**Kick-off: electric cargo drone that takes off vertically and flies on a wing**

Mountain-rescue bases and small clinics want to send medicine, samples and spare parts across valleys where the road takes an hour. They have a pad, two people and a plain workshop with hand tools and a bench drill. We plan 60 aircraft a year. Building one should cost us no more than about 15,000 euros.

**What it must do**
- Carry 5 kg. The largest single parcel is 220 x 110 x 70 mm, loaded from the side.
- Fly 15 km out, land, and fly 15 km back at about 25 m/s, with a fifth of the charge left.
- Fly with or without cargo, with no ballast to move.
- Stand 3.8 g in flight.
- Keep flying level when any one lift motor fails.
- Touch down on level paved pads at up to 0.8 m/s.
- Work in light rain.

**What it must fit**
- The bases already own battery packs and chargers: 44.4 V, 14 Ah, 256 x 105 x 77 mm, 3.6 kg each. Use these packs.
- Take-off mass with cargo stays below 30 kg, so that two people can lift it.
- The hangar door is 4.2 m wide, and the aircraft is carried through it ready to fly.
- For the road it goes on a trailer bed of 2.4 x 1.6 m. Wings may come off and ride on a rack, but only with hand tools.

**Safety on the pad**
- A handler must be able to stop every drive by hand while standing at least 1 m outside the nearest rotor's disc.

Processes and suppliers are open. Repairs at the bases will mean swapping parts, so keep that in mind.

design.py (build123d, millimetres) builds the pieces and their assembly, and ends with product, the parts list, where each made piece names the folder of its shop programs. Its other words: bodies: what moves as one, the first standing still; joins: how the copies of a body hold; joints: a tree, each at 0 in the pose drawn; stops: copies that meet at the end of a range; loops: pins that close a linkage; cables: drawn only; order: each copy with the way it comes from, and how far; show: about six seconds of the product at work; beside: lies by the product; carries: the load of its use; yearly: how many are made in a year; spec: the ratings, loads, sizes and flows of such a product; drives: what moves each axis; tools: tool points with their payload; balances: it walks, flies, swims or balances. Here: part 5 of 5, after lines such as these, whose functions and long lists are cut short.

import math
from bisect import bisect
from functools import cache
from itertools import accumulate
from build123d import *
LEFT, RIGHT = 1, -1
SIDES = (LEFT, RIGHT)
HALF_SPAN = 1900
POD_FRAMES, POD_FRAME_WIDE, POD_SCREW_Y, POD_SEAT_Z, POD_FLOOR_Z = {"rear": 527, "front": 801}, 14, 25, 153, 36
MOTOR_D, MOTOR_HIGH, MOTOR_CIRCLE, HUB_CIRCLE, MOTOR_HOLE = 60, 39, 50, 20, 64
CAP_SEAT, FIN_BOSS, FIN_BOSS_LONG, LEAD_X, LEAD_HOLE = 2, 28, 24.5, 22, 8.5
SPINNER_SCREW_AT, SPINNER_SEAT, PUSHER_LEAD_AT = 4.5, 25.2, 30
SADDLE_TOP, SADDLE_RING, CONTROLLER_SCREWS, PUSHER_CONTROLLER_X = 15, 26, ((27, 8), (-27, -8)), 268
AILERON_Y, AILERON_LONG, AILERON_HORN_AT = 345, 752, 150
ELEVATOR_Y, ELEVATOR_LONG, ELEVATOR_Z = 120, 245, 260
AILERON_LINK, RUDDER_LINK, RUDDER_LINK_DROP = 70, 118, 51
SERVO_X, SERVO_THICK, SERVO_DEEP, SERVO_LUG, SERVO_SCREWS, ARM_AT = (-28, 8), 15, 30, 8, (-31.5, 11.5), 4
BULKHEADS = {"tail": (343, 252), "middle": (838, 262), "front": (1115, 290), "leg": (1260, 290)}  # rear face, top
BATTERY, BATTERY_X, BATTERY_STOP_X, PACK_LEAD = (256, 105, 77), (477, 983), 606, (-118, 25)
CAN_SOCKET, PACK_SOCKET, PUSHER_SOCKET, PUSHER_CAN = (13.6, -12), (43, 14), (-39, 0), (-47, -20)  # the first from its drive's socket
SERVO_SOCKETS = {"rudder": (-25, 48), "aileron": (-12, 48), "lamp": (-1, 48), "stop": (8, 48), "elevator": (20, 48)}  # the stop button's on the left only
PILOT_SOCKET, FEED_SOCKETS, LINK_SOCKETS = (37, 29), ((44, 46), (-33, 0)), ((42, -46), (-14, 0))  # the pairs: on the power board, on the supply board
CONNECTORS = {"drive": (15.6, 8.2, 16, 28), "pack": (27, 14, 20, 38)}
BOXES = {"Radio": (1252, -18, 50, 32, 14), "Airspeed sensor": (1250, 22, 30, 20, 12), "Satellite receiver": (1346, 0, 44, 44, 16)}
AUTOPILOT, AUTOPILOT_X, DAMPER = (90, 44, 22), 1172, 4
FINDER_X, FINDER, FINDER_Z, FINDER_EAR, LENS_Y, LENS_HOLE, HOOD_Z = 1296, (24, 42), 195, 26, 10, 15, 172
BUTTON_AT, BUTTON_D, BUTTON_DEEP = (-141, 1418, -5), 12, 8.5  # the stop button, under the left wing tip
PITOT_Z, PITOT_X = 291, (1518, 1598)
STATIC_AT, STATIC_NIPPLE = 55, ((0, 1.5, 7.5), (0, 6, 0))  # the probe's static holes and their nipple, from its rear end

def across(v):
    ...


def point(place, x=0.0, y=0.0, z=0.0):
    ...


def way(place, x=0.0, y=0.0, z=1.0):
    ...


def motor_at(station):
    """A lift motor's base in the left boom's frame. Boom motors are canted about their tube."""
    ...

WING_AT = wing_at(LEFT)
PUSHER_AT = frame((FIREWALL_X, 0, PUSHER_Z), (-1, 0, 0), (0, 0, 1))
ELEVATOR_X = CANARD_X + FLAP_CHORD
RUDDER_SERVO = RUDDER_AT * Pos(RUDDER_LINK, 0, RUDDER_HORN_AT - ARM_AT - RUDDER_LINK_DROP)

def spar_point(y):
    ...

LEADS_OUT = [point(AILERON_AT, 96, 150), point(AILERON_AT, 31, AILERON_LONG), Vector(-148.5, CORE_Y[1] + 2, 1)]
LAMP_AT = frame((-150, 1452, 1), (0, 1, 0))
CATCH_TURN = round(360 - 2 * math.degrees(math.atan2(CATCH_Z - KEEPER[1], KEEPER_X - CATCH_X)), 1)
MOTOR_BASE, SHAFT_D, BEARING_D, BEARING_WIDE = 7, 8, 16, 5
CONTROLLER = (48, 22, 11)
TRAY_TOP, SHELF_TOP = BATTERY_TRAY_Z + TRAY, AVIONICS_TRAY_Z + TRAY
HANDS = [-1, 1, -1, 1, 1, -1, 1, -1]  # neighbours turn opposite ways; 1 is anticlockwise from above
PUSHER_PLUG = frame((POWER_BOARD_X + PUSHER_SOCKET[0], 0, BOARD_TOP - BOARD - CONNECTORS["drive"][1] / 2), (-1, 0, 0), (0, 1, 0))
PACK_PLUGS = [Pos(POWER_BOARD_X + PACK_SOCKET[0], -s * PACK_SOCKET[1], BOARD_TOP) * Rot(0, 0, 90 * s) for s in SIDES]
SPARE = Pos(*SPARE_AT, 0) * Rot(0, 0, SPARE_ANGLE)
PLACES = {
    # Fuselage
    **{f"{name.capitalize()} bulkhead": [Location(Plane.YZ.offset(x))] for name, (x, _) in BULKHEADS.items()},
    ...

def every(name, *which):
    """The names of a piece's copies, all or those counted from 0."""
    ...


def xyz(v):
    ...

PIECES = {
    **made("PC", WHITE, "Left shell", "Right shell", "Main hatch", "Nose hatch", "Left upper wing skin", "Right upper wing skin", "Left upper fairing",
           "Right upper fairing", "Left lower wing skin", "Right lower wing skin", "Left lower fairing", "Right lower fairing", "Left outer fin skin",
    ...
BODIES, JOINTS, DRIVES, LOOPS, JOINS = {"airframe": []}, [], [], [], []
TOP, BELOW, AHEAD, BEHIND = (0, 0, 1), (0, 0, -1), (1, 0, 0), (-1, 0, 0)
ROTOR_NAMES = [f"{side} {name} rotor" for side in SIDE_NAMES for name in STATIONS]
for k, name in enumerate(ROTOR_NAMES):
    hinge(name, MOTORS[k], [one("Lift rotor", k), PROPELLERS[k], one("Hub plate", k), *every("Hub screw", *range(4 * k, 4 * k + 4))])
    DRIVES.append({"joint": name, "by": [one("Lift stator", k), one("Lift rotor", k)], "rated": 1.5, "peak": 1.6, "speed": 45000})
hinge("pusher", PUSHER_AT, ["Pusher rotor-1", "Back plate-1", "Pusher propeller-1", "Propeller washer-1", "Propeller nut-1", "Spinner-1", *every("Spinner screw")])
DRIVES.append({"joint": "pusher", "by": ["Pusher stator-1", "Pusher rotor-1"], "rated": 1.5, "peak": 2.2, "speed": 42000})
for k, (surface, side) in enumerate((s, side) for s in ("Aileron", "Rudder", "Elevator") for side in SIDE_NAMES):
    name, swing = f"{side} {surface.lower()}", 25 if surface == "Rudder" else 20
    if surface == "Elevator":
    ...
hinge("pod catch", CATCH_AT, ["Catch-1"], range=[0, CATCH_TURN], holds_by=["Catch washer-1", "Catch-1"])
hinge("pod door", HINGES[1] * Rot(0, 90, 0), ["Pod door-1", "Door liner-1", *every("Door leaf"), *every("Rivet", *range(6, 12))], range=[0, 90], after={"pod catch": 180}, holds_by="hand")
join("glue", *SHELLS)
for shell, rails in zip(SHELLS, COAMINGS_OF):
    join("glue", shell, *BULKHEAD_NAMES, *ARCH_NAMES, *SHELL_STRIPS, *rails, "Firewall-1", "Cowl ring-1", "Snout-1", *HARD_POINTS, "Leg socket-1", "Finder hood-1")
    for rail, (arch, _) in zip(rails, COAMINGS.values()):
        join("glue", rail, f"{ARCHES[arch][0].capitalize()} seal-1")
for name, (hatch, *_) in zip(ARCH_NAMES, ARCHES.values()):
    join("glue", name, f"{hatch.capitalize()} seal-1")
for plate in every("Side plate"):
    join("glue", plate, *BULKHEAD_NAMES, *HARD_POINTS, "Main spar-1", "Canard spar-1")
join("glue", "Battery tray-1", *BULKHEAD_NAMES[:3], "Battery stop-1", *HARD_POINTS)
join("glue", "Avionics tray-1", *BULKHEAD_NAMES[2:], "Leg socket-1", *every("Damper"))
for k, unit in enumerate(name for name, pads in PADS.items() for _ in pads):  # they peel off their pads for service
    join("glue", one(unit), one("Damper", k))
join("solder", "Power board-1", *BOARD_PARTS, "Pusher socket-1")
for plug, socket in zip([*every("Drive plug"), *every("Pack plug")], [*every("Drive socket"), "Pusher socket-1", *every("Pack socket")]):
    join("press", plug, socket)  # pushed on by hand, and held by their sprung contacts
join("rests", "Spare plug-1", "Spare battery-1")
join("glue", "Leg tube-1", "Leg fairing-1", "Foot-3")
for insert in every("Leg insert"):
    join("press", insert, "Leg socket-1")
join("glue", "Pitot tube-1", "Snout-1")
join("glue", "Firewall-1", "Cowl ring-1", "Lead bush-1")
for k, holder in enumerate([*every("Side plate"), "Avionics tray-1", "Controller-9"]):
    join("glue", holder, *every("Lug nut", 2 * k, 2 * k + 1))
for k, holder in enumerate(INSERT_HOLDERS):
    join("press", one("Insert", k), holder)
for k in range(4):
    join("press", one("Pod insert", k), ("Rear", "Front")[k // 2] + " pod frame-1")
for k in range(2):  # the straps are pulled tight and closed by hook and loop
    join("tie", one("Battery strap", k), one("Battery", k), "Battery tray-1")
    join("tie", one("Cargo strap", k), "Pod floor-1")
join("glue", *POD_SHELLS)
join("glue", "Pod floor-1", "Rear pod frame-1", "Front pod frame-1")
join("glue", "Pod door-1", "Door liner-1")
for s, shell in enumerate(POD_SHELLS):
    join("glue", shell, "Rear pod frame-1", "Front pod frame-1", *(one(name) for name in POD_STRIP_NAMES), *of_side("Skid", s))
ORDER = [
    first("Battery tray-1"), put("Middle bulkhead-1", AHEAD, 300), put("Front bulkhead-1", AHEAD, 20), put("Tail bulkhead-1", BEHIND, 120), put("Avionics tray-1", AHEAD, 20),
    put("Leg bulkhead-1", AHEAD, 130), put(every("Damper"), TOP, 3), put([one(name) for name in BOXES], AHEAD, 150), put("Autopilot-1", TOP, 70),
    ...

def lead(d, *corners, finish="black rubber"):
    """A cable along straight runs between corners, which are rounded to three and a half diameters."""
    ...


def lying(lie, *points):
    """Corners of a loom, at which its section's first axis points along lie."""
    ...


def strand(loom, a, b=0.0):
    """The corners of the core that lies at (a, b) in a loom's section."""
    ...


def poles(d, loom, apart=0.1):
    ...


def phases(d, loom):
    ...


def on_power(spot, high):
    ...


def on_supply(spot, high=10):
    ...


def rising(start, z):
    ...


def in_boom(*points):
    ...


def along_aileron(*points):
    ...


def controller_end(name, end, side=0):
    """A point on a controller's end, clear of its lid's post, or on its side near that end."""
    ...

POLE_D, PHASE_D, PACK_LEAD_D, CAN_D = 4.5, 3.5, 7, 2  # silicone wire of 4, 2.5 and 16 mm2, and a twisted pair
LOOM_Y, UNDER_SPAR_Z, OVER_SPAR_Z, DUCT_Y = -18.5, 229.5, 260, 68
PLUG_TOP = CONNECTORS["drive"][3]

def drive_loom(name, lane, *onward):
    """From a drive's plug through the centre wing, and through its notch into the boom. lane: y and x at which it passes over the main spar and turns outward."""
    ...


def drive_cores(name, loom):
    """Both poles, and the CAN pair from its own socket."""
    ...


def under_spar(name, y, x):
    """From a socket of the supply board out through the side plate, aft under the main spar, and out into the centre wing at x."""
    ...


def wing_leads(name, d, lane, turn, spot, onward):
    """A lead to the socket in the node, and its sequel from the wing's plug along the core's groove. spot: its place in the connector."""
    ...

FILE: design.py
def to_tip(shift, end):
    """Round the aileron's servo and on to the wing tip."""
    x, y, z = LEADS_OUT[-1]
    return [*along_aileron((85.5 + shift / 2, 108, 0.6), (96 + shift, 150, 0.3)), *(point(WING_AT, *p) for p in (LEADS_OUT[1] + (shift, 0, 0), (x + shift, y, z), (x + shift, end, z)))]


def ducted(start, z, back=0):
    """From the supply board out through the side plate, and forward through two bulkheads."""
    return [*rising(start, z), (start.X - back, DUCT_Y + 1, z), (BULKHEADS["front"][0] + 20, DUCT_Y, z)]


DRIVE_LOOMS = {
    "fore": drive_loom("fore", None, (726, LOOM_Y, 249), (835, LOOM_Y, 249), controller_end("fore", -1, -1)),
    "nose": drive_loom("nose", None, (915, LOOM_Y, 238), (960, -23.5, 236), (1012, -23.5, 236), (1060, LOOM_Y, 239), (1290, LOOM_Y, 241), (1333, LOOM_Y, 248), controller_end("nose", -1, -1)),
    "aft": drive_loom("aft", (66, 574), (420, LOOM_Y, 238), (372, LOOM_Y, 247), controller_end("aft", 1, -1)),
    "fin": drive_loom("fin", (76, 587), (518, LOOM_Y, 246.5), (496, LOOM_Y, 247), controller_end("fin", 1, -1)),
}
FIN_LEAD = lying(TOP, *in_boom(controller_end("fin", -1, 1), (420, 18.7, 241), (290, 18.7, 238), (244, 24, 232), (196, 24, 232), (160, 19, 241), (132, 8.7, 249.3), (60, 8.7, 249.3), (20, 2, 246)))
FIN_LEAD += lying((1, 0, 0.6), *in_boom((-35, 0, 238), (-57.5, 0, 303), point(motor_at("fin"), LEAD_X, 0, -16), point(motor_at("fin"), LEAD_X)))
HANDED_LEADS = [  # on the left: diameter, corners, finish
    *(core for name, loom in DRIVE_LOOMS.items() for core in drive_cores(name, loom)),
    *(core for name, end in (("nose", 1), ("fore", 1), ("aft", -1))
      for core in phases(PHASE_D, lying(TOP, *in_boom(controller_end(name, end), point(motor_at(name), -end * (MOTOR_D / 2 - 1), end, MOTOR_BASE / 2))))),
    *phases(PHASE_D, FIN_LEAD),
    (3, [*under_spar("rudder", 69, 566), *strand(DRIVE_LOOMS["aft"], 2.4, 3.4)[6:9], *in_boom((492, -17.5, 229), (280, -17.5, 229), (240, -22, 229), (200, -22, 229), (165, -18, 238), (132, -8.7, 249.3),
                                                                                           (40, -5, 250), (21, 0, 208), point(RUDDER_SERVO, SERVO_X[0] + 4))], "black rubber"),
    *wing_leads("aileron", 3, 73, 593, (-1.5, 0), along_aileron((82.5, 104, 0.5), (AILERON_LINK + 5, AILERON_HORN_AT - ARM_AT - SERVO_DEEP, 0.5))),
    *wing_leads("lamp", 2, 76, 596, (1.2, 1.2), to_tip(-1.5, LAMP_AT.position.Y)),
    (3, [*ducted(on_supply(SERVO_SOCKETS["elevator"]), 242), (1162, 38, 249), (1178, 38, ELEVATOR_Z), (ELEVATOR_X + SERVO_X[0], 38, ELEVATOR_Z)], "black rubber"),
    (4, [*ducted(on_supply(PILOT_SOCKET), 232, 16), (AUTOPILOT_X - 12, AUTOPILOT[1] / 2, 234)], "grey plastic"),
]
PUSHER_LOOM = lying((0, 1, 0), point(PUSHER_PLUG, z=PLUG_TOP), point(PUSHER_PLUG, z=PLUG_TOP + 9), (603, 0, 178), (334, 0, 178), (310, 0, 194), (PUSHER_CONTROLLER_X + CONTROLLER[0] / 2, 0, 194))
PILOT_FRONT, BOX_Z, BOX_BACKS = AUTOPILOT_X + AUTOPILOT[0] / 2, SHELF_TOP + DAMPER + 6, {name: box[0] - box[2] / 2 for name, box in BOXES.items()}
SENSOR_FRONT = BOX_BACKS["Airspeed sensor"] + BOXES["Airspeed sensor"][2]  # its ports for the total and the static pressure
NIPPLE_ROOT, NIPPLE_END = (point(PLACES["Pitot tube"][0], *p) for p in STATIC_NIPPLE)
PACK_TOP = BATTERY[2] + 1
PACK_ARCH = PACK_TOP + 3.5 * PACK_LEAD_D + 0.2


def pack_loom(k):
    """Up from a pack's bush, along under the hatch and down to its plug."""
    bush, plug = (point(PLACES["Battery"][k], *PACK_LEAD, z) for z in (PACK_TOP, PACK_ARCH)), point(PACK_PLUGS[k], z=CONNECTORS["pack"][3])
    low, high = bush
    return lying((0, SIDES[k], 0), low, high, ((high.X + plug.X) / 2, plug.Y, high.Z), (plug.X, plug.Y, high.Z), plug)


def bridge(sockets, high, z):
    """From the power board to the supply board."""
    return [*rising(on_power(sockets[0], high), z), *rising(on_supply(sockets[1], high), z)[::-1]]


SPARE_TOP = point(SPARE.inverse() * PLACES["Spare plug"][0], z=CONNECTORS["pack"][3])
SPARE_LOOM = lying(way(SPARE, 0, 1, 0), *(point(SPARE, x, PACK_LEAD[1], z) for x, z in ((PACK_LEAD[0], PACK_TOP), (PACK_LEAD[0], PACK_ARCH), (PACK_LEAD[0] + 32, PACK_ARCH), (SPARE_TOP.X - 30, SPARE_TOP.Z), (SPARE_TOP.X, SPARE_TOP.Z))))
SINGLE_LEADS = [
    *(core for loom in (pack_loom(0), pack_loom(1), SPARE_LOOM) for core in poles(PACK_LEAD_D, loom, 1)),
    *poles(POLE_D, PUSHER_LOOM, 2.4), (CAN_D, [on_power(PUSHER_CAN, -7), (630, -12, 195), (620, 0, 194), *strand(PUSHER_LOOM, 0)[2:]], "grey plastic"),
    *phases(POLE_D, lying(TOP, (PUSHER_CONTROLLER_X - CONTROLLER[0] / 2, 0, 194), point(PUSHER_AT, -PUSHER_LEAD_AT))),
    (5, bridge(FEED_SOCKETS, 16, 236), "black rubber"), (4, bridge(LINK_SOCKETS, 10, 228), "grey plastic"),
    *wing_leads("stop", 2, 78.5, 598.5, (1.2, -1.2), to_tip(1.5, BUTTON_AT[1] - 2)),
    (3, [(PILOT_FRONT, -12, BOX_Z), (BOX_BACKS["Radio"], -12, BOX_Z)], "black rubber"), (3, [(PILOT_FRONT, 17, BOX_Z), (BOX_BACKS["Airspeed sensor"], 20, BOX_Z)], "black rubber"),
    (3, [(AUTOPILOT_X + 19, -8, 245), (1290, -8, 245), (BOX_BACKS["Satellite receiver"], -8, BOX_Z)], "black rubber"),
    (3, [(AUTOPILOT_X + 19, 4, 245), (FINDER_X, 0, 245), (FINDER_X, 0, SHELF_TOP + 2)], "black rubber"),
    (4, [(PITOT_X[0], 0, PITOT_Z), (1490, 0, PITOT_Z), (1305, 22, 250), (1280, 22, BOX_Z), (SENSOR_FRONT, 22, BOX_Z)], "white plastic"),
    (4, [NIPPLE_END, NIPPLE_END * 2 - NIPPLE_ROOT, (1305, 17, 250), (1280, 17, BOX_Z), (SENSOR_FRONT, 17, BOX_Z)], "white plastic"),
]

# Supply rails:
#   44.4 V packs: two 12S packs in parallel, each through its own fuse, two 16 mm2 leads and a 180 A plug to the power board; 118 A in hover, and 312 A with all nine motors at their peak
#   44.4 V drives: behind the 400 A main switch on the power board; each of the nine 45 A controllers has a 60 A fuse, an XT60 plug, two 4 mm2 cores and a CAN pair;
#     a lift motor (31 A rated, 34 A peak) has three 2.5 mm2 cores, the pusher (30 A, 44 A) three of 4 mm2
#   44.4 V feed: a 10 A fuse ahead of the main switch, to the supply board, where a surge diode and a damping capacitor take the plugging in
#   8 V servos: each of the six has its own fused 5 A converter for 3.5 A at stall, and a three-core lead with the autopilot's pulse; each servo has its own encoder
#   5 V avionics: a seventh converter, 5 A; the autopilot by two leads, and through it radio, satellite receiver, airspeed sensor and range finder; both lamps behind a resettable fuse
# The packs reach 50.4 V when full. The controllers commutate by back EMF, brake actively and park the blades.
# The main switch latches: the autopilot sets and resets it by pulses on command from the ground, so that a fault in the avionics doesn't drop it.
# The stop button under the left wing tip breaks its hold line, which cuts all nine drives; so does taking that wing off.
# The wing's connector carries the aileron's three cores, the lamp's two and, on the left, the stop button's two.
# The boom's looms are laid into open notches before the upper fairing goes on, and their plugs pass the centre wing's ducts; bullet plugs under each lid part them from the controller.
# Those and the small keyed plugs on the boards aren't drawn, nor the slack loops for taking out the servos' covers
CABLES = [*(lead(d, *(Vector(c) if side == LEFT else across(Vector(c)) for c in corners), finish=finish) for side in SIDES for d, corners, finish in HANDED_LEADS),
          *(lead(d, *corners, finish=finish) for d, corners, finish in SINGLE_LEADS)]


def spin(turns):
    return {name: 360 * turns * hand for name, hand in zip(ROTOR_NAMES, HANDS)}


def steer(roll, pitch, yaw):
    return {"left aileron": roll, "right aileron": roll, "left elevator": pitch, "right elevator": -pitch, "left rudder": yaw, "right rudder": yaw}


product = {
    "name": "VTOL cargo drone",
    "yearly": 60,
    "pieces": PIECES,
    "bodies": BODIES,
    "joins": JOINS,
    "joints": JOINTS,
    "loops": LOOPS,
    "drives": DRIVES,
    "stops": [{"joint": "pod door", "at": 90, "between": ["Door leaf-2", "Fixed leaf-2"]}, {"joint": "pod door", "at": 0, "between": ["Pod door-1", "Front pod frame-1"]},
              *({"joint": "pod catch", "at": at, "between": ["Catch-1", "Door liner-1"]} for at in (0, CATCH_TURN))],
    "tools": [{"on": "Pod floor-1", "at": [sum(POD_FRAMES.values()) / 2, 0, 80], "payload_kg": 5}],
    "carries": [{"on": ["Pod floor-1"], "newtons": 50}],
    "balances": True,
    "beside": ["Spare battery-1", "Spare plug-1"],
    "cables": CABLES,
    "order": ORDER,
    "show": [
        {"move": {"pod catch": 180}, "seconds": 0.4}, {"move": {"pod door": 90}, "seconds": 0.6}, {"move": {"pod door": 0}, "seconds": 0.6}, {"move": {"pod catch": 0}, "seconds": 0.4},
        {"move": {**spin(2), **steer(20, 20, 25)}, "seconds": 1}, {"move": {**spin(6), **steer(-20, -20, -25), "pusher": 720}, "seconds": 1.5, "steady": True},
        {"move": {**spin(8), **steer(0, 0, 0), "pusher": 2880}, "seconds": 1.5, "steady": True}],
    "spec": {"size": [None, 2 * HALF_SPAN, None], "grams": 23000, "volts": 44.4,
             "loads": [*({"on": name, "newtons": 57, "way": TOP} for name in every("Lift stator", 0, 3)), {"on": "Pusher stator-1", "newtons": 60, "way": AHEAD},
                       {"on": "Inner wing spar-1", "newtons": 313, "way": TOP, "at": xyz(point(WING_AT, *spar_point(600)))}]},
}
